Our field crews connect and repair fibre-to-the-home lines, and must read the light levels while the subscriber's link is running.
We need a handheld optical power meter that is connected in series with a passive optical network (PON) line.

1. Show three levels at once: 1310 nm upstream (-28 to +8 dBm, in bursts as short as 2 µs), 1490 nm downstream (-40 to +8 dBm) and 1550 nm video (-40 to +20 dBm), each within 0.5 dB.
2. Take no more than 1.5 dB from the light passing through.
3. Two SC/APC ports to IEC 61754-4. Each takes 68 N, pulled or pushed. Port covers must not get lost.
4. A USB Mini-B socket for our present cables, whose plug grips measure 10.6 x 8.5 mm.
5. Level readings at least 7 mm high, readable in a dark cabinet, with no dust getting in front of them.
6. At most 210 x 110 x 55 mm overall, and 90 mm wide where the hand holds it across the keys.
7. At most 400 g, ready for use.
8. Run on cells sold everywhere, changed without tools, for 18 hours with the display lit at 20 °C.
9. Keys click at 3 N or less. A flat object pressing on the face in a bag must not switch the meter on.
10. Prop itself on a table with its face at 30 to 50 degrees to the table, and stay there under a 5 N key press.
11. Go on measuring after a 1 m fall onto concrete on any side, covers fitted. On a fall onto the port end, everything on the ports stays at least 5 mm clear of the floor as it touches.
12. Carried on a strap; one strap point takes a 100 N jerk.
13. Work from -10 to +50 °C.
14. 20,000 a year, at a works cost of 80 euros or less.

**Design reasoning**

**Taking a sample without breaking the link**

The loss limit settles the optics. A 70:30 tap costs 10 log(1/0.7) = 1.55 dB and fails before any connector is counted. A 90:10 tap costs only 0.46 dB, but leaves the detectors 10 dB below the line. An 80:20 tap costs 0.97 dB and leaves them 7 dB below, so it is the choice so far.

Light must be sampled in both directions. Two one-way couplers in series would cost 1.94 dB and a second part. One fused 2 x 2 coupler does both: one tap feeds the 1310 nm photodiode, the other a thin-film splitter for 1490 and 1550 nm. The through path has no splice.

At -40 dBm the 1490 nm detector gets -47 dBm, or 20 nW, which gives about 20 nA. Switched feedback resistors of up to 10 megohm turn that into 0.2 V. At 1550 nm, +20 dBm would give about 20 mA, so that photodiode has a 10 dB attenuator and a top resistor of 100 megohm. The upstream channel needs a peak detector, because an average of short bursts reads low. A soldered tinplate shield covers the three sensitive inputs.

**Fitting fibre, cells and display into one hand**

I coil the fibre at a bend radius of 30 to 35 mm, which keeps bend loss small. That makes a racetrack tray 73.4 mm wide and 116 mm long, just right for a case 80 mm wide.

- Cells below the tray, laid across the case to save length, would need about 49 + 116 mm, plus 39 mm to the port end and 5 mm at the foot: 209 mm, which leaves nothing of the 210 mm for the lower case screws.
- Cells beside the tray would need 119 mm of width.
- Cells behind the tray fit. From the back, the stand takes 4 mm, the door 1.5, the cell space 14.8, its floor 1.6, a gap 0.4, the tray 6, the photodiodes 5.5, the board 1.6, backlight and glass 4.3, and gasket, ledge, window and bezel 4.3. That is 44 mm, and 50 mm over the bumpers.

Apart from the ports, all the optics hang on the board's back in the front half. The only wiring between the halves is a two-wire plug, so no fibre is disturbed when the case is opened.

**Three AA cells**

The meter draws 0.35 W lit. At about 2.8 Wh a cell, two alkaline AA cells last 16 hours, which is too short. Three last 24 hours. A fourth would widen the cell bay by 15 mm, and with it the door, the stand round it and the case, to about 95 mm, over the grip limit. A buck-boost converter uses the cells down to low voltage.

Each cell spring is 0.6 mm wire on a 5 mm mean diameter with five active coils: about 2 N/mm, or 8 N at its 4 mm compression.

**A case that is light and takes falls**

The case has roughly 430 cm² of skin. At 2 mm that is about 90 g in ABS and 230 g in aluminium, which would take the meter from 395 g to about 535 g. So the shells are moulded ABS.

Two silicone bumpers cover the ends. Silicone stays soft at -10 °C. They are moulded 0.3 mm undersize and stretched on, which avoids a two-shot tool for the shells. Strap lugs and label pads pass through them and lock them.

A hoop over the ports would be in the way of the plugs. Two horns leave them free, and the ports sit 29 mm apart between them. The horns end at 186 mm from the lower end; the highest rigid thing on the ports, the hood of a cap's chain, ends at 180.3 mm. ABS blades inside the horns reach 182 mm, so a squashed horn still keeps the floor off the hoods.

**Plug forces kept off the fibre**

Bought SC/APC adapters are screwed to an ABS port plate, whose rim is wedged between the end wall and ribs of both shells. A pull goes through two screws and the rim into the wall; a push goes into the ribs. The plate comes as a finished unit with adapters, caps and inner plugs. Ball chains keep the caps.

**Reading and pressing**

Three rows of 8.8 mm figures at 10.5 mm pitch fit a 60.5 x 38 mm window. A backlit segment glass does this for less than a colour graphic display. A foam gasket seals glass to ledge, and the window lies 1.8 mm above the glass.

One silicone mat makes all six keys. Each has a skirt 0.67 mm thick measured upright, estimated to buckle at 2.5 N, and closes its contact after 1.2 mm. The power key stands only 0.4 mm above a collar, so a flat object stops 0.8 mm short of contact.

**Stand round the door**

The stand is a frame round the battery door, so cells can be changed with it shut. Its leg is 109 mm long and opens 80 degrees. The foot then lies 104 mm behind the heel and 116 mm along the case, which puts the face at 42 degrees to the table. The foot stands outside the hinge, so a key press drives the stand against its stop. It is polycarbonate, for its bending and snap-in loads.

**Processes at 20,000 a year**

- Shells, door, stand, tray, port plate and caps are injection moulded. All but the front shell pull straight; that one needs a slide for the USB opening. The caps' low ribs strip off. This asks for draft, even walls, and windows under hooks.
- Bumpers and key mat are compression moulded, with small undercuts that strip off.
- Window, gasket, overlay and labels are cut with steel-rule dies from flat sheet.
- Contacts and shield come from strip tools. Cell springs are coiled.
- The board is four-layer FR4 with all placed parts on one side.
- Bought: optics, display, backlight, cell connector, carbon pills, chains, screws and cells.

**Order of assembly**

1. Solder cell header, photodiodes, shield, backlight and display to the board.
2. Fit window, gasket, key mat and board to the front shell, then the tray.
3. Splice the fibres, clip in the tubes, coil the slack and seat the port unit.
4. Press the contacts and their springs into the rear shell, and snap in the stand.
5. Connect the cell plug and close the case with four screws.
6. Stretch on the bumpers, then stick on overlay and labels.
7. Fit cells and door, and calibrate.

**Check against the brief**

1. Ranges, bursts and 0.5 dB: to be tested, after calibration.
2. Through loss: expected to miss with the 80:20 coupler. The tap leaves 0.53 dB for two connections and the coupler's own excess. Good connections can take 0.25 dB each, which leaves the coupler 0.03 dB, too little. An 85:15 coupler, at 0.71 dB, must replace it before release; the detectors then get 1.2 dB less, and the loss has to be tested.
3. Ports: interface met with standard adapters, and the caps are chained. 68 N: to be tested.
4. USB: room for the grip met, with a recess of 12 x 9.2 mm. The socket itself isn't drawn, so full seating of the plug is to be tested.
5. Readings: met, 8.8 mm and backlit. Dust: to be tested.
6. Size: met, 186 x 99 x 50 mm, and about 81.5 mm across the keys.
7. Mass: to be weighed. Bought parts with cells 126 g, plastics 137 g, silicone 90 g, and board, metal and screws 42 g make about 395 g, without the board's small parts. Those can take it over 400 g, so some mass must come off before release, first from the metal adapters and the 20 g display glass, but not from the bumpers, which cushion the fall.
8. Cells: changed without tools, met. Run time: about 24 hours, to be tested. It will be shorter in the cold.
9. Key force: to be tested. Guard against a flat object: met, by 0.8 mm.
10. Stand: angle met, 42 degrees, and the stop holds the leg. Slipping under a key press: to be tested, as it takes a friction coefficient of about 0.44 to prevent (3.3 N along the table, 7.6 N on it). The lower bumper grips, but the bare polycarbonate foot, which carries about half the load, is unlikely to give its share, so it needs a silicone sole.
11. Port clearance: met for the caps and the hoods, about 5.6 mm; missed for the limp chains, whose slack can swing out by several millimetres where 0.6 mm is to spare. Springy moulded straps that stay bent toward the deck must replace them before release; their shape and hold have to be tested. Fall: expected to miss on the back. Stopping in the bumper's 3 mm means about 330 times gravity, so 69 g of cells push with some 225 N on average, and about twice that, 450 N, at the peak of so springy a stop, on a door estimated to hold 100 N. The door can spring open and drop the cells. A stiffer latch would be harder to pinch, so before release the door needs a finger-worked lock; the hold of door, tongues and lock, well above 450 N, has to be worked out and drop-tested. Other sides: to be tested.
12. Strap: to be tested; estimated at 30 MPa in the ABS.
13. Temperature: to be tested.
14. Cost: not costed. Quotes for the bought parts, above all the optics, and the costs of moulding, board and assembly have to be added up before release. The single coupler, segment glass, slip-on bumpers and straight-pull moulds serve it.

The changes needed before release are not yet in the model: it still has the 80:20 coupler, the ball chains and its full mass, and lacks the door lock and the stand's sole.

Other weak spots: the shells have no seal and the USB socket no flap, so this is no meter for rain. The tray's clips alone won't hold the two steel optical tubes in a fall; beads of silicone have to, against a peak of about 20 N from the 3 g splitter. Their size is still to be worked out and drop-tested. Connecting or removing the meter briefly breaks the link.

design.py (build123d, millimetres) builds the pieces and their assembly, and ends with product, the parts list, where each made piece names the folder of its shop programs. Its other words: bodies: what moves as one, the first standing still; joins: how the copies of a body hold; joints: a tree, each at 0 in the pose drawn; holds_by: the pair that keeps a setting, or hand, or load; loose: taken away before the rest moves; flexible: thin and springy; stops: copies that meet at the end of a range; followers: pushed along until they touch; cables: drawn only; order: each copy with the way it comes from, and how far; show: about six seconds of the product at work; stands: false if it is held, hung or bolted down; slings: cloth or cord fast to two bodies; limbs: a latch, tab or flap that bends as part of its piece; yearly: how many are made in a year; spec: the ratings, loads, sizes and flows of such a product; turn: leaves its place by turning; tools: tool points with their payload. Part 1 of 2:

FILE: design.py
"""Handheld in-line PON power meter. The case is drawn face up: x across, y along, z = 0 at the parting of its shells."""
from functools import cache
from math import cos, degrees, radians, sin, tan

from build123d import *


# Case
HALF, WALL, DRAFT, RIB, RIB_DRAFT = 22, 2, 1.5, 1.2, 0.6  # depth of each shell
INNER = HALF - WALL
SIDE = [(34.6, 10), (40.2, 96), (39.5, 163)]  # arc of each side, bottom to top
BOTTOM, TOP, CORNER_R, EDGE_R = 3, SIDE[2][1], 8, 6
LIP_W, LIP_H, PLAY = 0.9, 1.5, 0.1  # tongue and rebate at the parting
HORN, HORN_H = [(34, 158), (39.1, 155), (38.7, 182), (35.7, 182)], 12  # blades that stiffen the horns and spread into the case's corners
LUG, LUG_ROOT = [(43.6, 163), (47.8, 166.8), (49.5, 172), (47.6, 176.6), (42.5, 178.5), (38, 178.5)], (38, 152)
LUG_T, LUG_HOLE_AT, LUG_HOLE = 3, (45.7, 172.2), (1.4, 1.85)  # strap lugs
CASE_SCREWS = [(s * x, y) for x, y in ((24, 17), (30.7, 151.5)) for s in (-1, 1)]  # under the bumpers
TOWER_TOP, TOWER_D, TOWER_BORE, BOSS_D, CASE_PILOT, CASE_CLEAR = 10, 9.2, 6.4, 5.6, 2.2, 2.9
POST_D, PILOT, CLEAR = 4.8, 1.8, 2.4  # bosses and holes of the board's and the tray's screws

# Bumpers: rows of y, half width, half depth and corner radius
UPPER_ROWS = [(112, 42.2, 25, 8), (132, 43.2, 25, 8), (150, 43.7, 25, 8), (163, 43.7, 24.7, 7.5), (176, 42.9, 21, 7), (189, 41.3, 13.5, 6)]
LOWER_ROWS = [(-1, 34.9, 22.6, 7), (12, 37.4, 24.1, 7), (27, 39.4, 25, 7.5), (42, 40.4, 25, 8), (57, 40.7, 25, 8), (73, 40.1, 25, 8)]
LENGTH, DEPTH = 186, 50
DECK_Y, NOTCH = 165.8, [(31.6, 167), (32.8, 186.6), (46, 184.8)]  # foot and tip of a horn, and its outer end
NOTCH_R, TIP_R, BUMPER_R, RIM_R, HEEL = 2, 5, 3, 1, (37, 7.7)
UPPER_RIM = (148.3, 400, [(5, 27), (-2.5, 19.5), (-28.6, 13)], 6)  # y and radius of the rim's arc, its side view, its blend
LOWER_RIM = (23, -160, [(6.2, 27), (-5, 18), (-39.4, 11)], 20)
STRETCH = 0.3  # each bumper is moulded this much smaller than the case all round
WING_KEY, WING_KEY_L, WING_KEY_Y = [(0.5, 1.5), (-1, 1.5), (-1, 2.3), (-2, 1.3)], 20, {True: 130, False: 56}  # half section of the barbed rib inside each wing
FILM = 0.3
UPPER_LABEL, UPPER_SEAT = (59, 59, 9.2, 3), Pos(0, 157.5, 24.3)  # top and bottom width, height, corner radius
LOWER_LABEL, LOWER_SEAT = (39.4, 35.4, 8.4, 1), Pos(0, 12.2, 23.5) * Rot(5.5, 0, 0)
PAD_FOOT, PAD_RIM = 17, 0.25  # islands of the front shell under the labels

# Display
LCD_Y, VIEW, BEZEL, BEZEL_H = 119.5, (60.5, 38, 2), (65.5, 43.5, 4), 1
WINDOW_T, APERTURE, FRAME_W = 1.5, (57.5, 35.6, 1), 1.6  # the window lies on a ledge behind its printed border
GLASS, GLASS_T, GLASS_LEDGE, LIGHT, LIGHT_T = (66, 46), 2.8, 2.5, (66, 41), 1.5
GASKET, GASKET_W, GASKET_T, GASKET_GAP = (64, 42, 3.5), 3, 1, 0.65  # foam between the ledge and the glass
LCD_PINS, LCD_PITCH, LCD_PIN_Y, LEAD_OUT = 18, 2, 24.3, 1
LCD_HOLES = [((i - (LCD_PINS - 1) / 2) * LCD_PITCH, LCD_Y + s * LCD_PIN_Y) for s in (1, -1) for i in range(LCD_PINS)]
LIGHT_HOLES = [(-31, LCD_Y + y) for y in (1.5, -1.5)]
ROW_PITCH, INK, STROKES = 10.5, 0.05, dict(zip("013459Lo", ("abcdef", "bc", "abcdg", "bcfg", "acdfg", "abcdfg", "def", "cdeg")))

# Keys
KEY_W, KEY_H, KEY_R, KEY_EDGE_R, KEY_GAP = 13.6, 10.2, 3, 1.2, 0.35
KEY_TOP = 24.2
KEY_PITCH, KEYS_Y, KEY_SWEEP, KEY_SWEEP_R = (18.5, 18.3), 68.15, 1.7, 5
KEYS = {name: ((i % 3 - 1) * KEY_PITCH[0], KEYS_Y + (0.5 - i // 3) * KEY_PITCH[1]) for i, name in enumerate(("power", "unit", "thr", "ref", "load", "sel"))}
COLLAR, COLLAR_H, COLLAR_R = (17.4, 14.2, 4.9), 1.8, 0.6
OVERLAY_SIDE, OVERLAY_BOTTOM, OVERLAY_R = [(24.6, 32.4), (29.8, 62), (29.8, 89)], 30.3, (7, 5)
MAT, MAT_T, SQUEEZE, KEY_FOOT, KEY_FOOT_T = (58, 39, 2), 1, 0.1, (14, 10.6, 0.8), 1.2
SKIRT, SKIRT_RISE, SKIRT_T = 1.6, 1.3, 0.67  # reach, rise and upright thickness: in 40 Shore A it buckles at 2.5 N and falls to 1.5 N
PILL_D, PILL_T, PLUNGER_D, KEY_TRAVEL, VENT, KEY_RIB = 4, 0.5, 6, 1.2, (1.5, 0.3), 1.2

# Board and what is soldered to it
BOARD_T, BOARD_FRONT, BOARD_ENDS, BOARD_INSET, BOARD_NECK = 1.6, 13.4, (21.5, 153), 3, (27.5, 146)
BOARD_BACK, GLASS_TOP, SILL = BOARD_FRONT - BOARD_T, BOARD_FRONT + LIGHT_T + GLASS_T, HALF - BEZEL_H - WINDOW_T
BOARD_SCREWS, TRAY_SCREWS = [(-32, KEYS_Y), (32, KEYS_Y)], [(s * x, y) for x, y in ((30.5, 38), (23.6, 149)) for s in (-1, 1)]  # the tray's screws pass through the board
BACKING, BACKING_D = (0, KEYS_Y), 3
USB_X, USB_Y, USB_Z = 31.75, 92, BOARD_BACK - 2
USB_OPENINGS = {36: (7.4, 3.6, 0.6), 39.2: (12, 9.2, 1.5)}  # outward from these x: for the 6.8 x 3 shell and the 10.6 x 8.5 grip of a USB Mini-B plug
HEADER, HEADER_AT, HEADER_PITCH, LEAD_HOLE = (8, 5, 8.6), (2, 89.5), 2, 0.9  # JST PH, with its plug in
DIODES, DIODE_Y = {1550: -12.5, 1490: 9.5, 1310: 18}, 42
DIODE_D, DIODE_L, DIODE_BOOT, DIODE_LEAD, DIODE_PINS, DIODE_SADDLE = 5.5, 12, 8, 3, (-2, 0, 2), 2  # pins: anode, cathode, case
DIODE_HOLES = [(x + pin, DIODE_Y) for x in DIODES.values() for pin in DIODE_PINS]
SHIELD, SHIELD_AT, SHIELD_H, SHIELD_T, SHIELD_R, SHIELD_NOTCH, SHIELD_DOOR = (53, 21.6), (0, 34), 5.2, 0.2, 0.3, 1, (5.2, 3.4)

# Ports: SC/APC to IEC 61754-4, in simplex flanged adapters
PORTS, PORT_Y = (-14.5, 14.5), 160.3
SC_BODY, SC_L, SC_MOUTH, SC_FLANGE, SC_FLANGE_T, SC_HOLES = (12.8, 9.4), 27.4, (9.2, 7.5), 22, 3, 18
SC_SLOT, SC_SLOT_L, SC_SLEEVE_D, SC_SLEEVE_L, FERRULE_D, APC = 2, 7.8, 4.7, 7, 2.5, 8
SC_HOOK, SC_HOOK_Z, PLUG_L, PLUG_BOOT = (0.5, 3, 1), 4.5, 25, 12
PLATE_Y, WELL, PLATE_RIM, PLATE_RIM_T, PLATE_LIP = PORT_Y - SC_FLANGE_T / 2, (56, 20, 3), (64, 29, 2), 1.85, 1.2  # the rim is wedged between ribs and wall
PLATE_RIBS, PLATE_RIB_L, PLATE_BOSS, PLATE_PILOT = (-22, -8, 8, 22), 8, (4.3, 6.5), 1.65
CAP, CAP_T, CAP_PLUG = (12.4, 9.2, 0.5), 2.8, 8
CAP_WALL, CAP_GRIP, CAP_RIB, CAP_BOSS, CAP_PILOT = 0.9, 0.2, (0.8, 5.5), (3.4, 2.4), 1.3
CAP_Y, ADAPTER_SCREWS = PORT_Y + SC_L / 2, [x + s * SC_HOLES / 2 for x in PORTS for s in (-1, 1)]
BALL_D, BALLS, LINK_D, EYE_D, EYE_T, EYE_REACH, HOOD_R, HOOD_W = 2.1, 17, 0.5, 4.2, 0.3, 6.4, 2.1, 3
CHAIN_WAYS = {-1: [(6.6, 175.3, -0.3), (4.3, 170, -1.5), (3, 165.5, -4.5), (5, 161.3, -6.8), (10, 160, -7), (17, 160, -7)],
              1: [(6.9, 175.3, -0.4), (6.7, 172.5, -1.8), (7.1, 169, -5.3), (6, 165, -6.9), (5.5, 161.3, -7), (10, 160, -7), (17, 160, -7)]}

# Stand
RECESS_W, RECESS_ENDS, STAND_T, GAP, RUN = 62, (26.5, 146.2), 4, 0.3, 0.15
FLOOR = STAND_T - HALF
HINGE_Y, PIVOT_D, PIVOT_L, STAND_OPEN, STAND_R, STAND_YOKE, STAND_HEEL = 136, 4.5, 4.1, 80, 6, (112, 118), 9
PAWL_X, PAWL_T = 20.2, 3  # a sprung pawl beside each arm
POCKET_W, POCKET_R = RECESS_W / 2 - PAWL_X + GAP, 10.2  # the blind pocket in which a heel and a pawl swing
DETENT, DETENT_Z = [(-0.5, 4.7), (1.2, 6), (1.2, 6.5), (-0.5, 9.2)], (3.5, 6.5)  # a rib on its wall: x from the pawl, y from the hinge; foot and top of its lead-in
FINGER, FINGER_T, FINGER_SLIT, NUB_Y, NUB_L = (35.5, 53), 1.8, 1.2, 38, 3  # a spring finger in each leg, near the foot
NUB = [(-0.4, -3), (0.6, -1.8), (0.6, -1.4), (-0.4, -0.1)]  # its nub: x from the wall of the recess, z from its floor
NUB_SEAT = [(-0.15, -2.7), (0.85, -1.5), (0.9, 2.5), (-0.2, 2.5)]  # and its dimple, likewise
SCOOP, SCOOP_H = (20, 16, 30.5), 11  # lets a fingertip under the foot

# Cell bay for three IEC LR6 cells, and its door
CELL_D, CELL_L, CELL_PIP, CELL_PITCH, BAY_Y, BAY_W, BAY_FLOOR, BAY_WALL, DIVIDER_H = 14.3, 50.3, (5.1, 1.2), 15, 66.3, 45.6, -1.7, 1.6, 5
SPRING_D, SPRING_WIRE, SPRING_L, SPRING_FREE = 5.6, 0.6, 5.5, 9.5
CONTACT_W, CONTACT_H, CONTACT_T, BARB, TAIL, TAIL_HOLE, CONTACT_LIP, CONTACT_EDGE = 13, 12, 0.4, 0.35, (3.4, 1.6), 1.5, 1.2, 1
DIMPLE_D, DIMPLE_H = 2.4, 1
DIMPLES = {1: [(0, CELL_D / 2)], 2: [(s * CELL_PITCH / 2, CELL_D / 2) for s in (-1, 1)]}  # on a contact for one cell, or two
BAY_L = CELL_L + SPRING_L + DIMPLE_H + 2 * CONTACT_T
BAY_ENDS = [Pos(0, BAY_Y, BAY_FLOOR) * Rot(0, 0, turn) * Pos(0, BAY_L / 2, 0) for turn in (0, 180)]  # foot of each end wall
BRIDGE_X, END_X = -CELL_PITCH / 2, CELL_PITCH
DOOR_W, DOOR_ENDS, DOOR_T, TONGUES, TONGUE_W, TONGUE_T, TONGUE_L, TONGUE_SLOT = 49, (32.5, 97), 1.5, (-17, 17), 8, 1.2, 2.2, 3.4
LATCH_W, LATCH_T, LATCH_BEND, LATCH_U, LATCH_EDGE, LATCH_BARB, LATCH_PRELOAD, LATCH_OPEN = 18, 1.5, 0.8, (99.5, -4.5), 103.4, 0.8, 0.4, 9
CATCH_Z = FLOOR + WALL + 2 * PLAY  # the faces of the tongues and the barb that hold

# Fibre tray and optics. The tray is a racetrack on the board's back, in which no fibre bends tighter than BEND_R.
TRAY_ENDS, TRAY_R, TRAY_T, TRAY_TOP, TRAY_WINDOW, TRAY_EAR = (67, 110), 36.7, 1.2, 0.3, (44, 60, 120), 3.2  # y of the centres of its ends
TRAY_Y, TRAY_Z = sum(TRAY_ENDS) / 2, BOARD_BACK - DIODE_D
BED = TRAY_Z - TRAY_T
TAB, TAB_ANGLES, CLIP_W, CLIP_LIP, CLIP_PITCH = (4, 4, 1), (0, 40, 90, 140, 180), 1.4, 0.15, 16
STOP_L, END_PLAY, CLIP_ROOT, SHUT_OFF = 3.5, 0.5, 1.7, 3  # a tube's end stop and the room before it; width and lean of its clips, where the mould shuts off
SPLICES, SLEEVE = ("tap", 1550, 1490, 1310), (2, 20)
TUBES = {"coupler": (-33.8, 3, 35), "splitter": (-28.5, 5.5, 34), **{name: (25.2 + 3 * i, *SLEEVE) for i, name in enumerate(SPLICES)}}  # x, diameter, length
TUBE_Z = {name: BED - GAP - d / 2 for name, (_, d, _) in TUBES.items()}
FIBRE_D, BARE_D, BEND_R, COIL_X, COIL_Z = 0.9, 0.25, 30, 35, (2, 4.6)  # the coil lies along the rim: over the tubes, and under the inner plugs

UPWARD, DOWNWARD, ONWARD = (Align.CENTER, Align.CENTER, Align.MIN), (Align.CENTER, Align.CENTER, Align.MAX), (Align.CENTER, Align.MIN)
ON_END, OVER = Rot(-90, 0, 0), Rot(0, 180, 0)  # a piece's z along the case's y; turned face down


def level(z):
    return Plane.XY.offset(z)


def posts(places, d, z0, z1, draft=1, mode=Mode.ADD):
    """Round posts of diameter d at z0, drafted toward z1."""
    radii = [d / 2, d / 2 - abs(z1 - z0) * tan(radians(draft))]
    with Locations(*[(*p, (z0 + z1) / 2) for p in places]):
        Cone(*(radii if z1 > z0 else radii[::-1]), abs(z1 - z0), mode=mode)


def cored(places, d, z0, z1, draft=RIB_DRAFT):
    posts(places, d, z0, z1, draft, Mode.SUBTRACT)


def barrel(side, bottom, radii, inset=0):
    """A symmetric outline with arced sides, an arced bottom and a straight top."""
    (x0, y0), _, (x1, y1) = side
    with BuildSketch() as plan:
        with BuildLine():
            mirror(ThreePointArc(*side), Plane.YZ)
            ThreePointArc((-x0, y0), (0, bottom), (x0, y0))
            Line((-x1, y1), (x1, y1))
        make_face()
        fillet(plan.vertices().group_by(Axis.Y)[-1], radii[1])
        fillet(plan.vertices().group_by(Axis.Y)[0], radii[0])
        if inset:
            offset(amount=-inset)
    return plan.sketch


def outline(inset=0):
    return barrel(SIDE, BOTTOM, (CORNER_R, CORNER_R), inset)


def key_outline(name, grow=0):
    """The outer keys of the lower row sweep up toward the case's side."""
    x, y = KEYS[name]
    side, w, h = (1 if x > 0 else -1), KEY_W / 2 + grow, KEY_H / 2 + grow
    swept = name in ("ref", "sel")
    with BuildSketch() as plan:
        corners = [(x - side * w, y - h), (x + side * w, y - h + KEY_SWEEP * swept), (x + side * w, y + h), (x - side * w, y + h)]
        Polygon(*corners[::side], align=None)
        for i, corner in enumerate(corners):
            fillet(plan.vertices().sort_by_distance((*corner, 0))[0], (KEY_SWEEP_R if swept and i == 1 else KEY_R) + grow)
    return plan.sketch


def label_outline(upper, grow=0):
    top, bottom, h, r = UPPER_LABEL if upper else LOWER_LABEL
    with BuildSketch() as plan:
        Polygon((-bottom / 2, -h / 2), (bottom / 2, -h / 2), (top / 2, h / 2), (-top / 2, h / 2), align=None)
        fillet(plan.vertices(), r)
        if grow:
            offset(amount=grow)
    return plan.sketch


@cache
def case(inset=0):
    """The front half of the case, solid."""
    with BuildPart() as body:
        extrude(outline(inset), HALF - inset, taper=DRAFT)
        fillet(body.edges().group_by(Axis.Z)[-1], EDGE_R - inset)
    return body.part


@cache
def pads(inset=0):
    """Two islands that pass through the bumpers, lock them on and carry the labels."""
    islands = []
    for upper, seat in ((True, UPPER_SEAT), (False, LOWER_SEAT)):
        with BuildPart() as pad:
            extrude(Pos(0, seat.position.Y, PAD_FOOT) * label_outline(upper, PAD_RIM - inset), DEPTH / 2 - PAD_FOOT, taper=DRAFT)
            split(bisect_by=Plane(seat).offset(-inset), keep=Keep.BOTTOM)
        islands.append(pad.part)
    return islands


@cache
def horn_blades():
    with BuildPart() as blades:
        with BuildSketch() as plan:
            Polygon(*HORN, align=None)
            fillet(plan.vertices(), 1)
            mirror(about=Plane.YZ)
        extrude(amount=HORN_H, taper=DRAFT)
    return blades.part


@cache
def lugs():
    with BuildPart() as ears:
        with BuildSketch(level(-LUG_T)):
            with BuildLine():
                Polyline(*LUG[-2:], LUG_ROOT, LUG[0])
                Spline(*LUG[:-1], tangents=((5.6, 3.5), (-1, 0)))
            make_face()
            mirror(about=Plane.YZ)
        extrude(amount=LUG_T)
    return ears.part


@cache
def wing_keys(upper, slot=False):
    """The barbed ribs of a bumper's two wings, or the slots at the shells' parting into which they snap."""
    side = Edge.make_three_point_arc(*SIDE)
    along = (WING_KEY_Y[upper] - SIDE[0][1]) / side.length
    (_, neck), _, (back, barb), _ = WING_KEY
    half = [(WALL, neck), (back, neck), (back, barb + PLAY), (-2 * WALL, barb + PLAY)] if slot else WING_KEY
    with BuildPart() as keys:
        with BuildSketch(Plane(side @ along, x_dir=(side % along).cross(Axis.Z.direction), z_dir=-(side % along))):
            Polygon(*half, *[(x, -z) for x, z in half[::-1]], align=None)
        extrude(amount=WING_KEY_L / 2 + slot * GAP, both=True)
        mirror(about=Plane.YZ)
    return keys.part


def bare_shell(islands=(), hollows=()):
    """What both shells share: the wall, the horn blades, and the notch and ribs that hold the port plate."""
    with BuildPart() as shell:
        add([case(), horn_blades(), *islands])
        add([case(WALL), *hollows], mode=Mode.SUBTRACT)
        with BuildSketch(Plane.XZ.offset(-TOP)):
            RectangleRounded(*WELL)
        extrude(amount=2 * WALL, mode=Mode.SUBTRACT)
        with BuildPart(mode=Mode.PRIVATE) as ribs:
            with BuildSketch(level(HALF + 1)):
                with Locations(*[(x, TOP - WALL / 2) for x in PLATE_RIBS]):
                    Rectangle(RIB + 0.4, PLATE_RIB_L, align=(Align.CENTER, Align.MAX))
            extrude(amount=WELL[1] / 2 - HALF, taper=RIB_DRAFT)
            add(case(WALL / 2).fuse(*hollows) if hollows else case(WALL / 2), mode=Mode.INTERSECT)
            with Locations((0, PLATE_Y, 0)):
                Box(PLATE_RIM[0], PLATE_RIB_L, PLATE_RIM[1] + 2 * PLAY, align=(Align.CENTER, Align.MIN, Align.CENTER), mode=Mode.SUBTRACT)
        add(ribs.part)
    return shell.part


def lip(inset, height):
    """The ring along the parting, from inset to the inside of the wall, broken at the ports."""
    with BuildPart() as ring:
        with BuildSketch():
            add(outline(inset))
            add(outline(WALL if inset > WALL / 2 else 2 * WALL), mode=Mode.SUBTRACT)
            with Locations((0, TOP)):
                Rectangle(WELL[0] + 2 * WALL, 4 * WALL, mode=Mode.SUBTRACT)
        extrude(amount=height)
    return ring.part


def display(size, z, grow=0):
    """A rounded rectangle round the display's centre, at height z."""
    with BuildSketch(level(z)) as plan:
        with Locations((0, LCD_Y)):
            RectangleRounded(size[0] + 2 * grow, size[1] + 2 * grow, size[2] + grow)
    return plan.sketch


def usb_opening():
    with BuildPart() as opening:
        for x, size in USB_OPENINGS.items():
            with BuildSketch(Plane.YZ.offset(x)):
                with Locations((USB_Y, USB_Z)):
                    RectangleRounded(*size)
            extrude(amount=DEPTH)
    return opening.part

@cache
def make_front_shell():
    with BuildPart() as shell:
        add(bare_shell(pads(), pads(WALL)))
        add([lip(WALL - LIP_W - PLAY, LIP_H + 2 * PLAY), wing_keys(True, True), wing_keys(False, True)], mode=Mode.SUBTRACT)
        # display: a bevelled bezel, the window's seat, and a frame that carries the window and bears on the gasket
        extrude(display(VIEW, INNER, FRAME_W), GLASS_TOP + GASKET_GAP - INNER)
        loft([display(VIEW, HALF - BEZEL_H, RUN), display(BEZEL, HALF)], mode=Mode.SUBTRACT)
        extrude(display(VIEW, SILL, RUN), WINDOW_T, mode=Mode.SUBTRACT)
        extrude(display(APERTURE, SILL), -WALL, mode=Mode.SUBTRACT)
        # keys: recess of the overlay, guard round the power key, ribs that clamp the mat
        extrude(Pos(0, 0, HALF - FILM) * barrel(OVERLAY_SIDE, OVERLAY_BOTTOM, OVERLAY_R, -2 * PLAY), FILM, mode=Mode.SUBTRACT)
        with BuildSketch(level(HALF - FILM)):
            with Locations(KEYS["power"]):
                RectangleRounded(*COLLAR)
        extrude(amount=FILM + COLLAR_H)
        fillet(shell.edges().filter_by_position(Axis.Z, HALF + COLLAR_H - PLAY, HALF + COLLAR_H + PLAY).filter_by_position(Axis.Y, OVERLAY_BOTTOM, LCD_Y), COLLAR_R)
        rib_tip = BOARD_FRONT + MAT_T - SQUEEZE
        with BuildSketch(level(INNER)):
            with Locations((0, KEYS_Y)):
                RectangleRounded(3 * KEY_PITCH[0] + KEY_RIB + PLAY, 2 * KEY_PITCH[1] + KEY_RIB + PLAY, 2)
        extrude(amount=rib_tip - INNER, taper=RIB_DRAFT)
        with BuildSketch(level(rib_tip)):
            with Locations(*KEYS.values()):
                RectangleRounded(*(p - KEY_RIB for p in KEY_PITCH), 1)
        extrude(amount=INNER - rib_tip, taper=RIB_DRAFT, mode=Mode.SUBTRACT)
        for name in KEYS:
            extrude(Pos(0, 0, INNER) * key_outline(name, KEY_GAP), 2 * WALL, mode=Mode.SUBTRACT)
        # screw bosses and the USB opening
        for places, d, pilot, z in ((CASE_SCREWS, BOSS_D, CASE_PILOT, TOWER_TOP), (BOARD_SCREWS + TRAY_SCREWS, POST_D, PILOT, BOARD_FRONT)):
            posts(places, d, INNER + 0.5, z)
            cored(places, pilot, z, INNER + GAP)
        add(usb_opening(), mode=Mode.SUBTRACT)
    return shell.part


def panel(width, y0, y1, z, r=0):
    """A rectangle on the centre line, at height z."""
    with BuildSketch(level(z)) as plan:
        with Locations((0, y0)):
            RectangleRounded(width, y1 - y0, r, align=ONWARD) if r else Rectangle(width, y1 - y0, align=ONWARD)
    return plan.sketch


def stand_outline(inset=0, top=RECESS_ENDS[1]):
    with BuildSketch() as plan:
        add(panel(RECESS_W - 2 * inset, RECESS_ENDS[0] + inset, top, 0))
        fillet(plan.vertices().group_by(Axis.Y)[0], STAND_R - inset)
    return plan.sketch


def stand_recess(depth):
    with BuildPart() as recess:
        extrude(Pos(0, 0, -HALF) * stand_outline(), depth, taper=1)
    return recess.part


def scoop(grow=0):
    with BuildPart() as dish:
        extrude(panel(SCOOP[0] + 2 * grow, SCOOP[1] - grow, SCOOP[2] + grow, -HALF, 5 + grow), SCOOP_H + grow, taper=DRAFT)
        fillet(dish.edges().group_by(Axis.Z)[-1], 3 + grow)
    return dish.part


@cache
def heel_pockets(grow=0):
    """Each heel stops on the lower wall of its pocket, the knuckle lies in a cradle, and the pivot passes through a slot in the side wall."""
    seat, lean = PIVOT_D / 2 + RUN, POCKET_R / tan(radians(STAND_OPEN))
    x, w = (RECESS_W - POCKET_W) / 2, POCKET_W + 2 * grow
    with BuildPart() as pockets:
        with BuildSketch(level(FLOOR)):
            with Locations((x, HINGE_Y - grow)):
                Rectangle(w, POCKET_R + 2 * grow, align=ONWARD)
        with BuildSketch(level(FLOOR + POCKET_R + grow)):
            with Locations((x, HINGE_Y + lean - 0.8 * grow)):
                Rectangle(w - 2 * PLAY, POCKET_R - lean + 1.8 * grow - PLAY, align=ONWARD)
        loft()
        with Locations((x + (WALL - grow) / 2, HINGE_Y, FLOOR)):
            Cylinder(seat + grow, w + WALL - grow, rotation=(0, 90, 0))
            if not grow:
                Box(w + WALL, 2 * seat, STAND_T, align=DOWNWARD)
        mirror(about=Plane.YZ)
    return pockets.part


def detent_ribs():
    with BuildPart() as ribs:
        for z, shift in zip((*DETENT_Z, POCKET_R + GAP), (-1.6, 0, PLAY)):
            with BuildSketch(Plane((PAWL_X + shift, HINGE_Y, FLOOR + z))):
                Polygon(*DETENT, align=None)
        loft(ruled=True)
        mirror(about=Plane.YZ)
    return ribs.part


def corner_webs():
    """They tie the corners that carry the horns and lugs to the upper towers."""
    with BuildPart() as webs:
        with BuildSketch(level(HALF)):
            with Locations(CASE_SCREWS[-1]), PolarLocations(TOWER_D / 2 - 1, 2, 0, 130):
                Rectangle(TOWER_D, WALL, align=(Align.MIN, Align.CENTER))
        extrude(amount=GAP - HALF, taper=RIB_DRAFT)
        add(case(WALL / 2), mode=Mode.INTERSECT)
        mirror(about=Plane.YZ)
    return webs.part.mirror(Plane.XY)


def nub_seats():
    """A dimple in each side wall of the recess takes a nub; a slot 1 wide lets the core reach it."""
    with BuildPart() as dimples:
        with BuildSketch(Plane(origin=(RECESS_W / 2, NUB_Y, FLOOR), x_dir=(1, 0, 0), z_dir=(0, -1, 0))):
            Polygon(*NUB_SEAT, align=None)
        extrude(amount=NUB_L / 2 + GAP, both=True)
        mirror(about=Plane.YZ)
    return dimples.part


@cache
def make_rear_shell():
    ledge, (door0, door1) = FLOOR + DOOR_T, DOOR_ENDS
    with BuildPart() as shell:
        add(mirror(bare_shell(), Plane.XY, mode=Mode.PRIVATE))
        add([lugs() - mirror(case(WALL), Plane.XY, mode=Mode.PRIVATE), lip(WALL - LIP_W, LIP_H)])
        add([wing_keys(True, True), wing_keys(False, True)], mode=Mode.SUBTRACT)
        with BuildSketch():
            with Locations(*[(s * LUG_HOLE_AT[0], LUG_HOLE_AT[1]) for s in (-1, 1)]):
                Ellipse(*LUG_HOLE)
        extrude(amount=-LUG_T, mode=Mode.SUBTRACT)
        # inside: backs of the recess, its pockets, the scoop, the door's seat and the bay; towers and a post behind the keys
        extrude(Pos(0, 0, -INNER) * stand_outline(-WALL, RECESS_ENDS[1] + WALL), STAND_T, taper=1)
        extrude(panel(DOOR_W + 2 * WALL, door0 - WALL, door1 + 1, FLOOR + WALL), DOOR_T)
        extrude(panel(BAY_W + 2 * BAY_WALL, BAY_Y - BAY_L / 2 - BAY_WALL, BAY_Y + BAY_L / 2 + BAY_WALL, ledge + WALL, 2), BAY_FLOOR + BAY_WALL - ledge - WALL, taper=RIB_DRAFT)
        add([split(back, level(z), mode=Mode.PRIVATE) for back, z in ((heel_pockets(WALL), FLOOR), (scoop(WALL), -INNER))])
        with BuildSketch(level(FLOOR + WALL)):  # cheeks close the ends of the latch's U
            with Locations(*[(s * (LATCH_W / 2 + GAP + BAY_WALL / 2), door1 - 1) for s in (-1, 1)]):
                Rectangle(BAY_WALL, LATCH_EDGE + WALL - door1 + 1, align=ONWARD)
        extrude(amount=BAY_FLOOR - FLOOR - WALL, taper=RIB_DRAFT)
        add(corner_webs())
        posts(CASE_SCREWS, TOWER_D, -INNER - 0.5, TOWER_TOP)
        posts([BACKING], BACKING_D, BAY_FLOOR + BAY_WALL, BOARD_BACK)
        cored(CASE_SCREWS, TOWER_BORE, -HALF, TOWER_TOP - WALL, 1)
        with Locations(*[(*p, TOWER_TOP) for p in CASE_SCREWS]):
            Hole(CASE_CLEAR / 2, 2 * WALL)
        # outside: the stand's blind recess with its pockets, dimples and scoop; the pivots' ends lie in grooves behind the back wall
        add([stand_recess(STAND_T), heel_pockets(), scoop(), nub_seats()], mode=Mode.SUBTRACT)
        add(detent_ribs())
        with Locations((0, HINGE_Y, FLOOR)), GridLocations(RECESS_W + WALL + PIVOT_L, 0, 2, 1):
            Cylinder(PIVOT_D / 2 + RUN, PIVOT_L - WALL, rotation=(0, 90, 0), mode=Mode.SUBTRACT)
        # the door's seat, with openings for its tongues and its latch
        extrude(panel(DOOR_W + 4 * PLAY, door0 - PLAY, door1 + 2 * PLAY, FLOOR, 1), DOOR_T, mode=Mode.SUBTRACT)
        for x in TONGUES:
            extrude(Pos(x, 0, 0) * panel(TONGUE_W + 2 * GAP, door0 - PLAY, door0 + TONGUE_SLOT, ledge), WALL, mode=Mode.SUBTRACT)
            extrude(Pos(x, 0, 0) * panel(TONGUE_W + 2 * GAP, door0 - 3, door0, FLOOR + WALL), WALL, mode=Mode.SUBTRACT)
        extrude(panel(LATCH_W + 2 * GAP, door1 - GAP, LATCH_EDGE, FLOOR), 2 * WALL, mode=Mode.SUBTRACT)
        # the bay, with a T slot for each contact and dividers between the cells
        inside = BAY_L / 2 - CONTACT_T - CONTACT_LIP
        extrude(panel(BAY_W, BAY_Y - inside, BAY_Y + inside, ledge), BAY_FLOOR - ledge, taper=RIB_DRAFT, mode=Mode.SUBTRACT)
        lean = (BAY_FLOOR - ledge) * tan(radians(RIB_DRAFT))
        for end in BAY_ENDS:
            for x, w in ((BRIDGE_X, CONTACT_W + CELL_PITCH), (END_X, CONTACT_W)):
                for across, deep in ((w + 3 * RUN, CONTACT_T + PLAY / 2), (w - 2 * CONTACT_EDGE, 2 * CONTACT_LIP)):
                    extrude(end * Pos(x, 0, 0) * panel(across, -deep - lean, lean, ledge - BAY_FLOOR), BAY_FLOOR - ledge, taper=RIB_DRAFT, mode=Mode.SUBTRACT)
            for y, z in ((-CONTACT_LIP, 0), (0, -WALL)):  # a notch bares the tail of the end contact for its lead
                extrude(end * Pos(END_X, 0, 0) * panel(TAIL[0] + 4 * GAP, y, BAY_WALL + GAP, z), BAY_WALL - z, mode=Mode.SUBTRACT)
        with BuildSketch(level(BAY_FLOOR)):
            with Locations((-CELL_PITCH / 2, BAY_Y), (CELL_PITCH / 2, BAY_Y)):
                Rectangle(RIB, CELL_L * 0.6)
        extrude(amount=-DIVIDER_H, taper=RIB_DRAFT)
    return shell.part


def bumper_body(rows):
    with BuildPart() as body:
        for y, half, deep, r in rows:
            with BuildSketch(Plane.XZ.offset(-y)):
                RectangleRounded(2 * half, 2 * deep, r)
        loft()
    return body.part


def bumper_opening(y, radius, side_view, blend):
    """What a bumper leaves bare, front and back: a bevel along an arc, which runs out in a wing on each side."""
    front = [(abs(radius) + d, z) for d, z in side_view]
    with BuildPart() as opening:
        with BuildSketch(Plane.XZ) as view:
            Polygon((0, front[0][1]), (0, -front[0][1]), *[(r, -z) for r, z in front], *front[::-1], align=None)
            fillet(view.vertices().group_by(Axis.X)[2], blend)
            fillet(view.vertices().group_by(Axis.X)[1], TIP_R)
        revolve(axis=Axis.Z)
    return Pos(0, y - radius, 0) * opening.part


@cache
def bumper_core(upper):
    """The room in a bumper before it is stretched over the case."""
    halves = [case(STRETCH), horn_blades()] if upper else [case(STRETCH)]
    return Part() + halves + [h.mirror(Plane.XY) for h in halves] - wing_keys(upper)


def label_window(upper):
    with BuildPart() as window:
        extrude(Pos(0, (UPPER_SEAT if upper else LOWER_SEAT).position.Y, PAD_FOOT) * label_outline(upper, PAD_RIM), HALF)
    return window.part


def scoop_window():
    with BuildPart() as window:
        extrude(panel(SCOOP[0] + 2 * GAP, SCOOP[1] - GAP, SCOOP[2], -PAD_FOOT, 5), -HALF)
    return window.part


@cache
def upper_bumper_outside():
    with BuildPart() as bumper:
        add(bumper_body(UPPER_ROWS))
        with BuildSketch() as notch:
            with BuildLine():
                horn = Polyline(*NOTCH, (NOTCH[2][0], LENGTH + 10), (0, LENGTH + 10))
                mirror(horn, Plane.YZ)
                ThreePointArc((-NOTCH[0][0], NOTCH[0][1]), (0, DECK_Y), NOTCH[0])
            make_face()
            fillet(notch.vertices().filter_by_position(Axis.Y, NOTCH[1][1], NOTCH[1][1]), TIP_R)
            fillet(notch.vertices().group_by(Axis.Y)[0], NOTCH_R)
        extrude(amount=DEPTH, both=True, mode=Mode.SUBTRACT)
        fillet(bumper.edges(Select.NEW), BUMPER_R)
        add(bumper_opening(*UPPER_RIM), mode=Mode.SUBTRACT)
        fillet(bumper.edges(Select.NEW), RIM_R)
    return bumper.part


@cache
def lower_bumper_outside():
    with BuildPart() as bumper:
        add(bumper_body(LOWER_ROWS))
        with BuildSketch():
            with BuildLine():
                ThreePointArc((-HEEL[0], HEEL[1]), (0, 0), HEEL)
                Polyline(HEEL, (DEPTH, HEEL[1] + 6), (DEPTH, -5), (-DEPTH, -5), (-DEPTH, HEEL[1] + 6), (-HEEL[0], HEEL[1]))
            make_face()
        extrude(amount=DEPTH, both=True, mode=Mode.SUBTRACT)
        fillet(bumper.edges(Select.NEW), BUMPER_R + 1)
        add(bumper_opening(*LOWER_RIM), mode=Mode.SUBTRACT)
        fillet(bumper.edges(Select.NEW), RIM_R)
    return bumper.part


@cache
def make_upper_bumper():
    with BuildPart() as bumper:
        add([upper_bumper_outside(), wing_keys(True)])
        for room in (bumper_core(True), lugs(), label_window(True)):
            add(room, mode=Mode.SUBTRACT)
        with BuildSketch(Plane.XZ.offset(1 - TOP)):
            RectangleRounded(*WELL)
        extrude(amount=TOP - LENGTH, mode=Mode.SUBTRACT)
    return bumper.part


@cache
def make_lower_bumper():
    with BuildPart() as bumper:
        add([lower_bumper_outside(), wing_keys(False)])
        for room in (bumper_core(False), label_window(False), scoop_window()):
            add(room, mode=Mode.SUBTRACT)
    return bumper.part


def film(shape, thickness=FILM):
    with BuildPart() as sheet:
        extrude(shape, thickness)
    return sheet.part


def make_upper_label():
    return film(label_outline(True))


def make_lower_label():
    return film(label_outline(False))


def make_window():
    """Hard-coated sheet, stuck on its ledge from outside."""
    return film(display(VIEW, 0), WINDOW_T)


def make_gasket():
    """Keeps dust from between window and glass, and the glass on its backlight; it is drawn free, and squeezed to GASKET_GAP."""
    return film(display(GASKET, 0) - display(GASKET, 0, -GASKET_W), GASKET_T)


def make_overlay():
    with BuildPart() as overlay:
        with BuildSketch():
            add(barrel(OVERLAY_SIDE, OVERLAY_BOTTOM, OVERLAY_R))
            add([key_outline(name, KEY_GAP) for name in KEYS], mode=Mode.SUBTRACT)
            with Locations(KEYS["power"]):
                RectangleRounded(COLLAR[0] + 2 * PLAY, COLLAR[1] + 2 * PLAY, COLLAR[2] + PLAY, mode=Mode.SUBTRACT)
        extrude(amount=FILM)
    return overlay.part


def key_foot(z, spread=0):
    """The foot of a key, or with spread = 1 the outer edge of its skirt."""
    w, h = (v + 2 * spread * SKIRT for v in KEY_FOOT[:2])
    return panel(w, -h / 2, h / 2, z, KEY_FOOT[2] + spread * SKIRT)


@cache
def make_key_mat():
    """Its back lies on z = 0. Each key's foot stands on a thin skirt that buckles, and carries a carbon pill."""
    foot = MAT_T + SKIRT_RISE
    with BuildPart() as dome:
        loft([key_foot(MAT_T - SKIRT_T, 1), key_foot(MAT_T, 1), key_foot(foot), key_foot(foot + KEY_FOOT_T)], ruled=True)
        loft([key_foot(MAT_T - SKIRT_T, 1), key_foot(foot - SKIRT_T)], mode=Mode.SUBTRACT)
        with Locations((0, 0, KEY_TRAVEL + PILL_T / 2)):
            Cylinder(PLUNGER_D / 2, SKIRT_RISE, align=UPWARD)
        with Locations((0, 0, KEY_TRAVEL)):
            Cylinder(PILL_D / 2, PILL_T, align=UPWARD, mode=Mode.SUBTRACT)
    with BuildPart() as mat:
        with BuildSketch():
            with Locations((0, KEYS_Y)):
                RectangleRounded(*MAT)
            with Locations(*KEYS.values()):
                add(key_foot(0, 1), mode=Mode.SUBTRACT)
        extrude(amount=MAT_T)
        with Locations(*KEYS.values()):
            add(dome.part)
        for name in KEYS:
            loft([Pos(0, 0, foot + KEY_FOOT_T) * key_outline(name), Pos(0, 0, KEY_TOP - BOARD_FRONT) * key_outline(name, -2 * PLAY)])
        fillet(mat.edges().group_by(Axis.Z)[-1], KEY_EDGE_R)
        with Locations((0, KEYS["unit"][1]), (0, KEYS["load"][1])):  # grooves let the air out from under the keys
            Box(MAT[0], *VENT, align=UPWARD, mode=Mode.SUBTRACT)
    return mat.part


def board_outline(inset=0):
    foot, head = BOARD_ENDS[0] + inset, BOARD_ENDS[1] - inset
    with BuildSketch() as plan:
        add(outline(BOARD_INSET + inset))
        add(panel(2 * SIDE[1][0], foot, BOARD_NECK[1] - inset, 0) + panel(2 * (BOARD_NECK[0] - inset), foot, head, 0), mode=Mode.INTERSECT)
        fillet(plan.vertices(), 1.5)
    return plan.sketch


def make_board():
    """Parts side up: it lies in the case turned over, so its x runs the other way."""
    with BuildPart() as board:
        with BuildSketch():
            add(board_outline())
            for places, d in ((BOARD_SCREWS + TRAY_SCREWS, CLEAR), (LCD_HOLES + LIGHT_HOLES + DIODE_HOLES, LEAD_HOLE)):
                with Locations(*[(-x, y) for x, y in places]):
                    Circle(d / 2, mode=Mode.SUBTRACT)
        extrude(amount=BOARD_T)
    return board.part


def make_shield():
    """A tinplate lid with four skirts; its top lies on z = 0."""
    with BuildPart() as shield:
        for plane, across, along in ((Plane.XZ, *SHIELD), (Plane.YZ, *SHIELD[::-1])):
            with BuildSketch(plane):
                with Locations((0, SHIELD_H)):
                    RectangleRounded(across, 2 * SHIELD_H, SHIELD_R + SHIELD_T)
                    RectangleRounded(across - 2 * SHIELD_T, 2 * (SHIELD_H - SHIELD_T), SHIELD_R, mode=Mode.SUBTRACT)
                    Rectangle(across, SHIELD_H, align=ONWARD, mode=Mode.SUBTRACT)
            extrude(amount=along / 2 - SHIELD_NOTCH, both=True)
        with Locations(*[(x, SHIELD[1] / 2, SHIELD_H) for x in DIODES.values()]):
            Box(SHIELD_DOOR[0], 1, SHIELD_DOOR[1], align=DOWNWARD, mode=Mode.SUBTRACT)
    return shield.part

def make_port_plate():
    """A shallow tub; the adapters' flanges lie on z = 0."""
    with BuildPart() as plate:
        with BuildSketch():
            RectangleRounded(*PLATE_RIM)
        extrude(amount=PLATE_RIM_T)
        with BuildSketch(level(PLATE_RIM_T)):
            RectangleRounded(WELL[0] - 2 * PLAY, WELL[1] - 2 * PLAY, WELL[2])
        extrude(amount=WALL)
        with BuildSketch():
            RectangleRounded(WELL[0], WELL[1] + 1, WELL[2])
        extrude(amount=-WALL)
        with BuildSketch():
            RectangleRounded(WELL[0] - 2 * PLATE_LIP - 4 * PLAY, WELL[1] - 2 * PLATE_LIP - 4 * PLAY, WELL[2] - PLATE_LIP)
        extrude(amount=PLATE_RIM_T + WALL, taper=-1, mode=Mode.SUBTRACT)
        posts([(x, 0) for x in ADAPTER_SCREWS], PLATE_BOSS[0], -WALL, -PLATE_BOSS[1])
        cored([(x, 0) for x in ADAPTER_SCREWS], PLATE_PILOT, 0, -PLATE_BOSS[1])
        with Locations(*[(x, 0) for x in PORTS]):
            Box(SC_BODY[0] + 2 * PLAY, SC_BODY[1] + 2 * PLAY, 2 * WALL, mode=Mode.SUBTRACT)
    return plate.part


def make_dust_cap():
    """Its flange rests on the adapter's mouth at z = 0; its key fills the adapter's slot, and two ribs swell near the plug's open end, where its thin walls spring in."""
    plug, crest = [v - 2 * PLAY for v in SC_MOUTH], CAP_RIB[0] / 2 + CAP_GRIP
    with BuildPart() as cap:
        with BuildSketch():
            RectangleRounded(*CAP)
        extrude(amount=CAP_T)
        with BuildSketch():
            RectangleRounded(*plug, 0.8)
        extrude(amount=-CAP_PLUG, taper=1)
        with GridLocations(SC_MOUTH[0] - CAP_RIB[0], 0, 2, 1):
            Cylinder(CAP_RIB[0] / 2, CAP_RIB[1], align=DOWNWARD)
            with Locations((0, 0, -CAP_RIB[1])):
                Cone(crest, CAP_RIB[0] / 4, CAP_RIB[1] - 1, align=UPWARD)
                Cone(PLAY, crest, 2, align=DOWNWARD)
        with BuildSketch(Plane.XZ.offset(CAP[1] / 2)):
            SlotOverall(2 * (SC_SLOT_L - PLAY), SC_SLOT - PLAY, rotation=90)
            Rectangle(SC_SLOT, SC_SLOT_L, align=ONWARD, mode=Mode.SUBTRACT)
        extrude(amount=-CAP_WALL - GAP)
        with BuildSketch(level(-CAP_PLUG)):
            RectangleRounded(*(v - 2 * CAP_WALL for v in plug), 0.5)
        extrude(amount=CAP_PLUG + CAP_T / 2, taper=1, mode=Mode.SUBTRACT)
        posts([(0, 0)], CAP_BOSS[0], CAP_T / 2, -CAP_BOSS[1])
        cored([(0, 0)], CAP_PILOT, CAP_T, 0.8 - CAP_BOSS[1])
    return cap.part


def make_stand():
    """Turns about the x axis. Its two arms are sprung together to snap the pivots in. At the open stop its pawls click in behind the detent ribs
    (1.5 N at the foot); shut, the nubs of its two fingers lie in dimples of the recess (4 N at the foot)."""
    side, inner = RECESS_W / 2 - GAP, DOOR_W / 2 + GAP
    with BuildPart() as stand:
        with BuildSketch():
            with Locations((0, -HINGE_Y)):
                add(stand_outline(GAP, HINGE_Y + STAND_HEEL))
                add([panel(2 * inner, DOOR_ENDS[0] - GAP, STAND_YOKE[0], 0, 1.5), panel(2 * PAWL_X, STAND_YOKE[1], LENGTH, 0, 2)], mode=Mode.SUBTRACT)
        extrude(amount=-STAND_T, taper=RIB_DRAFT)
        fillet(stand.edges().group_by(Axis.Z)[0], 0.5)
        with BuildSketch() as slits:
            with Locations((side - FINGER_T - FINGER_SLIT, FINGER[0] - FINGER_SLIT - HINGE_Y)):
                RectangleRounded(FINGER_SLIT, FINGER[1] - FINGER[0] + FINGER_SLIT, 0.5, align=Align.MIN)
                RectangleRounded(2 * FINGER_T + FINGER_SLIT, FINGER_SLIT, 0.5, align=Align.MIN)
            with Locations((PAWL_X + PAWL_T, STAND_YOKE[1] + 1 - HINGE_Y)):
                RectangleRounded(inner - PAWL_X - PAWL_T, RECESS_W, 0.6, align=Align.MIN)
            mirror(about=Plane.YZ)
        extrude(slits.sketch, -STAND_T, taper=-RIB_DRAFT, mode=Mode.SUBTRACT)
        with BuildPart():
            with BuildSketch(Plane.XZ.offset(HINGE_Y - NUB_Y)):
                Polygon(*[(RECESS_W / 2 + x, z) for x, z in NUB], align=None)
            extrude(amount=NUB_L / 2, both=True)
            with BuildSketch(Plane.XZ):  # knuckle and pivot, with a lead-in
                Polygon((inner, 0), (side + PIVOT_L, 0), (side + PIVOT_L, PIVOT_D / 2 - 0.5), (side + PIVOT_L - 0.5, PIVOT_D / 2), (inner, PIVOT_D / 2), align=None)
            revolve(axis=Axis.X)
            mirror(about=Plane.YZ)
    return stand.part


def latch_width():
    with BuildPart() as wedge:
        extrude(panel(LATCH_W, LATCH_U[0] - LATCH_W, LATCH_U[0] + LATCH_W, -HALF), HALF, taper=RIB_DRAFT)
    return wedge.part


def make_battery_door():
    """Two tongues hook under the shell; the barb on the U spring catches behind it.
    Thumb and finger pinch the spring's two ends together, which stops it short of its yield, and lift the door by them.
    The spring is drawn free, LATCH_PRELOAD into the shell's edge; 6 N free the barb."""
    (y0, y1), (uy, uz), catch = DOOR_ENDS, LATCH_U, CATCH_Z
    edge, bend, tab = LATCH_EDGE + LATCH_PRELOAD, LATCH_BEND, GAP - HALF
    with BuildPart() as door:
        extrude(panel(DOOR_W, y0, y1, FLOOR, 1), DOOR_T)
        for x in TONGUES:
            with BuildSketch(Plane.YZ.offset(x)):
                Polygon((y0, FLOOR + DOOR_T), (y0 + DOOR_T, FLOOR + DOOR_T), (y0 + DOOR_T - 0.5, catch + TONGUE_T), (y0 - TONGUE_L, catch + TONGUE_T), (y0 - TONGUE_L, catch), (y0, catch), align=None)
            extrude(amount=TONGUE_W / 2, both=True)
        with BuildPart():
            with BuildSketch(Plane.YZ):
                with BuildLine():
                    Polyline((uy - bend - LATCH_T, uz), (y1 - PLAY, FLOOR), (y1 - PLAY / 2, tab), (y1 + LATCH_T - RUN, tab), (uy - bend, uz))
                    CenterArc((uy, uz), bend, 0, 180)
                    Polyline((uy + bend, uz), (edge - LATCH_T - PLAY, catch), (edge - LATCH_T, tab), (edge - PLAY, tab), (edge, catch), (edge + LATCH_BARB, catch),
                             (edge + LATCH_BARB, catch + 0.4), (edge - 0.6, catch + 4), (uy + bend + LATCH_T, uz))
                    CenterArc((uy, uz), bend + LATCH_T, 0, 180)
                make_face()
            extrude(amount=LATCH_W, both=True)
            add(latch_width(), mode=Mode.INTERSECT)
    return door.part


def contact_blank(cells):
    """For two cells a bridge, for one an end contact with a solder tail. It stands on the bay's floor at y = 0, and a barb on each edge bites into its slot."""
    w, t, end = (CONTACT_W + (cells - 1) * CELL_PITCH) / 2, TAIL[0] / 2, cells == 1
    edge = [(t, -TAIL[1]), (t, 0)] * end + [(w, 0), (w, CONTACT_H / 3), (w + BARB, CONTACT_H / 2), (w + BARB, CONTACT_H / 2 + 1), (w, CONTACT_H / 2 + 1.3), (w, CONTACT_H)]
    with BuildSketch() as blank:
        Polygon(*edge, *[(-x, y) for x, y in edge[::-1]], align=None)
        fillet(blank.vertices(), CONTACT_T)
        with Locations((0, t - TAIL[1] if end else CONTACT_H / 2)):  # takes the wire, and the die's pilot
            Circle(TAIL_HOLE / 2, mode=Mode.SUBTRACT)
    return blank.sketch


def make_contact(cells):
    """Each dimple meets a cell's pip or centres a spring."""
    with BuildPart() as contact:
        extrude(contact_blank(cells), CONTACT_T)
        for z, mode in ((CONTACT_T, Mode.ADD), (0, Mode.SUBTRACT)):
            with Locations(*[(*p, z) for p in DIMPLES[cells]]):
                Cone(DIMPLE_D / 2 + DIMPLE_H, DIMPLE_D / 2, DIMPLE_H, align=UPWARD, mode=mode)
    return contact.part


def make_cell_spring():
    with BuildPart() as spring:
        with BuildSketch():
            Circle(SPRING_D / 2)
            Circle(SPRING_D / 2 - SPRING_WIRE, mode=Mode.SUBTRACT)
        extrude(amount=SPRING_L)
    return spring.part


def racetrack(r, z, x=0):
    with BuildSketch(level(z)) as plan:
        with Locations((x, TRAY_Y)):
            SlotCenterToCenter(TRAY_ENDS[1] - TRAY_ENDS[0], 2 * r, rotation=90)
    return plan.sketch


def under_tabs(grow=0):
    """The room between the tray's back and each tab that holds the coil down."""
    with BuildPart() as room:
        with BuildSketch(level(TRAY_TOP + TAB[2])):
            with Locations(*[Pos(0, y) * Rot(0, 0, way * a) * Pos(TRAY_R - RIB + PLAY / 2, 0) for y, way in zip(TRAY_ENDS, (-1, 1)) for a in TAB_ANGLES]):
                Rectangle(TAB[0] + grow, TAB[1] + 2 * grow, align=(Align.MAX, Align.CENTER))
        extrude(amount=TRAY_Z - TRAY_TOP - TAB[2], taper=-RIB_DRAFT) if grow else extrude(amount=-TAB[2])
    return room.part


def under_clips(reach=0):
    """A window in the tray's floor under each clip frees its jaws to bend; the mould's pin forms their lips through it, reach diameters past the tube's axis."""
    with BuildPart() as windows:
        for name, (x, d, _) in TUBES.items():
            for y in (TRAY_Y - CLIP_PITCH / 2, TRAY_Y + CLIP_PITCH / 2):
                for z in (TUBE_Z[name] - reach * d, TRAY_Z):
                    with BuildSketch(Plane((x, y, z))):
                        Rectangle(d + PLAY / 2 + 2 * (z - TUBE_Z[name]) * tan(radians(RIB_DRAFT)), CLIP_ROOT + 2 * (z - BED) * tan(radians(SHUT_OFF)))
                loft(ruled=True)
    return windows.part


@cache
def make_fibre_tray():
    """Screwed on the board's back, so that no fibre leaves the front half.
    The slack of the splices springs out against the rim, under its tabs; two guides keep it from being drawn tighter than BEND_R."""
    shift, guide = COIL_X - BEND_R, BEND_R - FIBRE_D / 2 - PLAY
    with BuildPart() as tray:
        extrude(racetrack(TRAY_R, TRAY_Z), TRAY_TOP - TRAY_Z, taper=RIB_DRAFT)
        with BuildSketch(level(TRAY_Z)):  # ears
            for x, y in TRAY_SCREWS:
                SlotCenterPoint((x, y + (8 if y < TRAY_Y else -8)), (x, y), POST_D)
        extrude(amount=-TRAY_EAR, taper=RIB_DRAFT)
        posts(TRAY_SCREWS, POST_D, TRAY_Z, BOARD_BACK)
        cored(TRAY_SCREWS, CLEAR + 2 * PLAY, TRAY_Z - TRAY_EAR, BOARD_BACK)
        extrude(racetrack(TRAY_R - RIB, TRAY_TOP), BED - TRAY_TOP, taper=RIB_DRAFT, mode=Mode.SUBTRACT)
        add(under_tabs())
        with BuildPart():  # guides
            extrude(racetrack(guide, BED, shift), TRAY_TOP - BED, taper=RIB_DRAFT)
            extrude(racetrack(guide, BED, -shift), TRAY_TOP - BED, taper=RIB_DRAFT, mode=Mode.INTERSECT)
            with BuildPart(mode=Mode.SUBTRACT):
                extrude(racetrack(guide - RIB, BED, shift), TRAY_TOP - BED, taper=-RIB_DRAFT)
                extrude(racetrack(guide - RIB, BED, -shift), TRAY_TOP - BED, taper=-RIB_DRAFT, mode=Mode.INTERSECT)
            extrude(panel(2 * TRAY_R, TRAY_ENDS[0] - 8, TRAY_ENDS[1] + 8, BED), TRAY_TOP - BED, taper=-RIB_DRAFT, mode=Mode.SUBTRACT)
        extrude(panel(*TRAY_WINDOW, BED, 8), TRAY_T, mode=Mode.SUBTRACT)
        for x in PORTS:  # the inner plugs bridge the coil
            extrude(Pos(x, 0, 0) * panel(SC_MOUTH[0] + 2 * GAP, TRAY_ENDS[1], TOP, SC_MOUTH[1] / 2 + RUN), -SC_MOUTH[1], taper=-RIB_DRAFT, mode=Mode.SUBTRACT)
        with BuildPart():  # two clips for each tube, and at each end a saddle with a stop, which the fibres pass over
            for name, (x, d, length) in TUBES.items():
                with BuildSketch(level(BED)):
                    with Locations((x, TRAY_Y)), GridLocations(0, CLIP_PITCH, 1, 2):
                        Rectangle(d + 2 * RIB, CLIP_ROOT)
                extrude(amount=TUBE_Z[name] - 0.4 * d - BED, taper=SHUT_OFF)
                with BuildSketch(level(BED)):
                    with Locations((x, TRAY_Y)), GridLocations(0, length + 2 * END_PLAY, 1, 2):
                        Rectangle(0.6 * d, STOP_L)
                extrude(amount=TUBE_Z[name] + 0.2 * d - BED, taper=RIB_DRAFT)
            for name, (x, d, length) in TUBES.items():
                with Locations((x, TRAY_Y, TUBE_Z[name])):
                    Cylinder((d + PLAY / 2) / 2, length + 2 * END_PLAY, rotation=(90, 0, 0), mode=Mode.SUBTRACT)
                    Box(d - 2 * CLIP_LIP, length, d, align=DOWNWARD, mode=Mode.SUBTRACT)
        add([under_tabs(GAP), under_clips()], mode=Mode.SUBTRACT)
        with BuildPart():
            diodes = [(x, DIODE_Y + DIODE_LEAD + DIODE_L / 2) for x in DIODES.values()]
            with BuildSketch(level(TRAY_Z)):
                with Locations(*diodes):
                    Rectangle(DIODE_D + 2 * WALL, CLIP_W)
            extrude(amount=DIODE_SADDLE)
            with Locations(*[(*p, BOARD_BACK - DIODE_D / 2 - PLAY / 4) for p in diodes]):
                Cylinder((DIODE_D + PLAY / 2) / 2, DIODE_L, rotation=(90, 0, 0), mode=Mode.SUBTRACT)
    return tray.part


# Bought parts

def make_adapter():
    """SC/APC adapter: mouth, key slot, latch hooks and ferrule sleeve to IEC 61754-4, alike at both ends."""
    with BuildPart() as adapter:
        with BuildSketch():
            RectangleRounded(*SC_BODY, 0.5)
        extrude(amount=SC_L / 2)
        with BuildSketch():
            RectangleRounded(SC_FLANGE, SC_BODY[1], 1)
            with GridLocations(SC_HOLES, 0, 2, 1):
                Circle(CLEAR / 2, mode=Mode.SUBTRACT)
        extrude(amount=SC_FLANGE_T / 2)
        with BuildSketch(level(SC_FLANGE_T / 2)):
            Rectangle(*SC_MOUTH)
            Circle(SC_SLEEVE_D / 2, mode=Mode.SUBTRACT)
        extrude(amount=SC_L, mode=Mode.SUBTRACT)
        with Locations((0, 0, SC_SLEEVE_L)):
            Cylinder(SC_SLEEVE_D / 2, SC_L, align=UPWARD, mode=Mode.SUBTRACT)
        Hole(FERRULE_D / 2)
        with BuildSketch(Plane.XZ.offset(SC_MOUTH[1] / 2)):
            with Locations((0, SC_L / 2)):
                SlotOverall(2 * SC_SLOT_L, SC_SLOT, rotation=90)
        extrude(amount=SC_BODY[1], mode=Mode.SUBTRACT)
        with Locations(*[(s * (SC_MOUTH[0] - SC_HOOK[0]) / 2, 0, SC_HOOK_Z) for s in (-1, 1)]):
            Box(*SC_HOOK)
        mirror(about=Plane.XY)
    return adapter.part
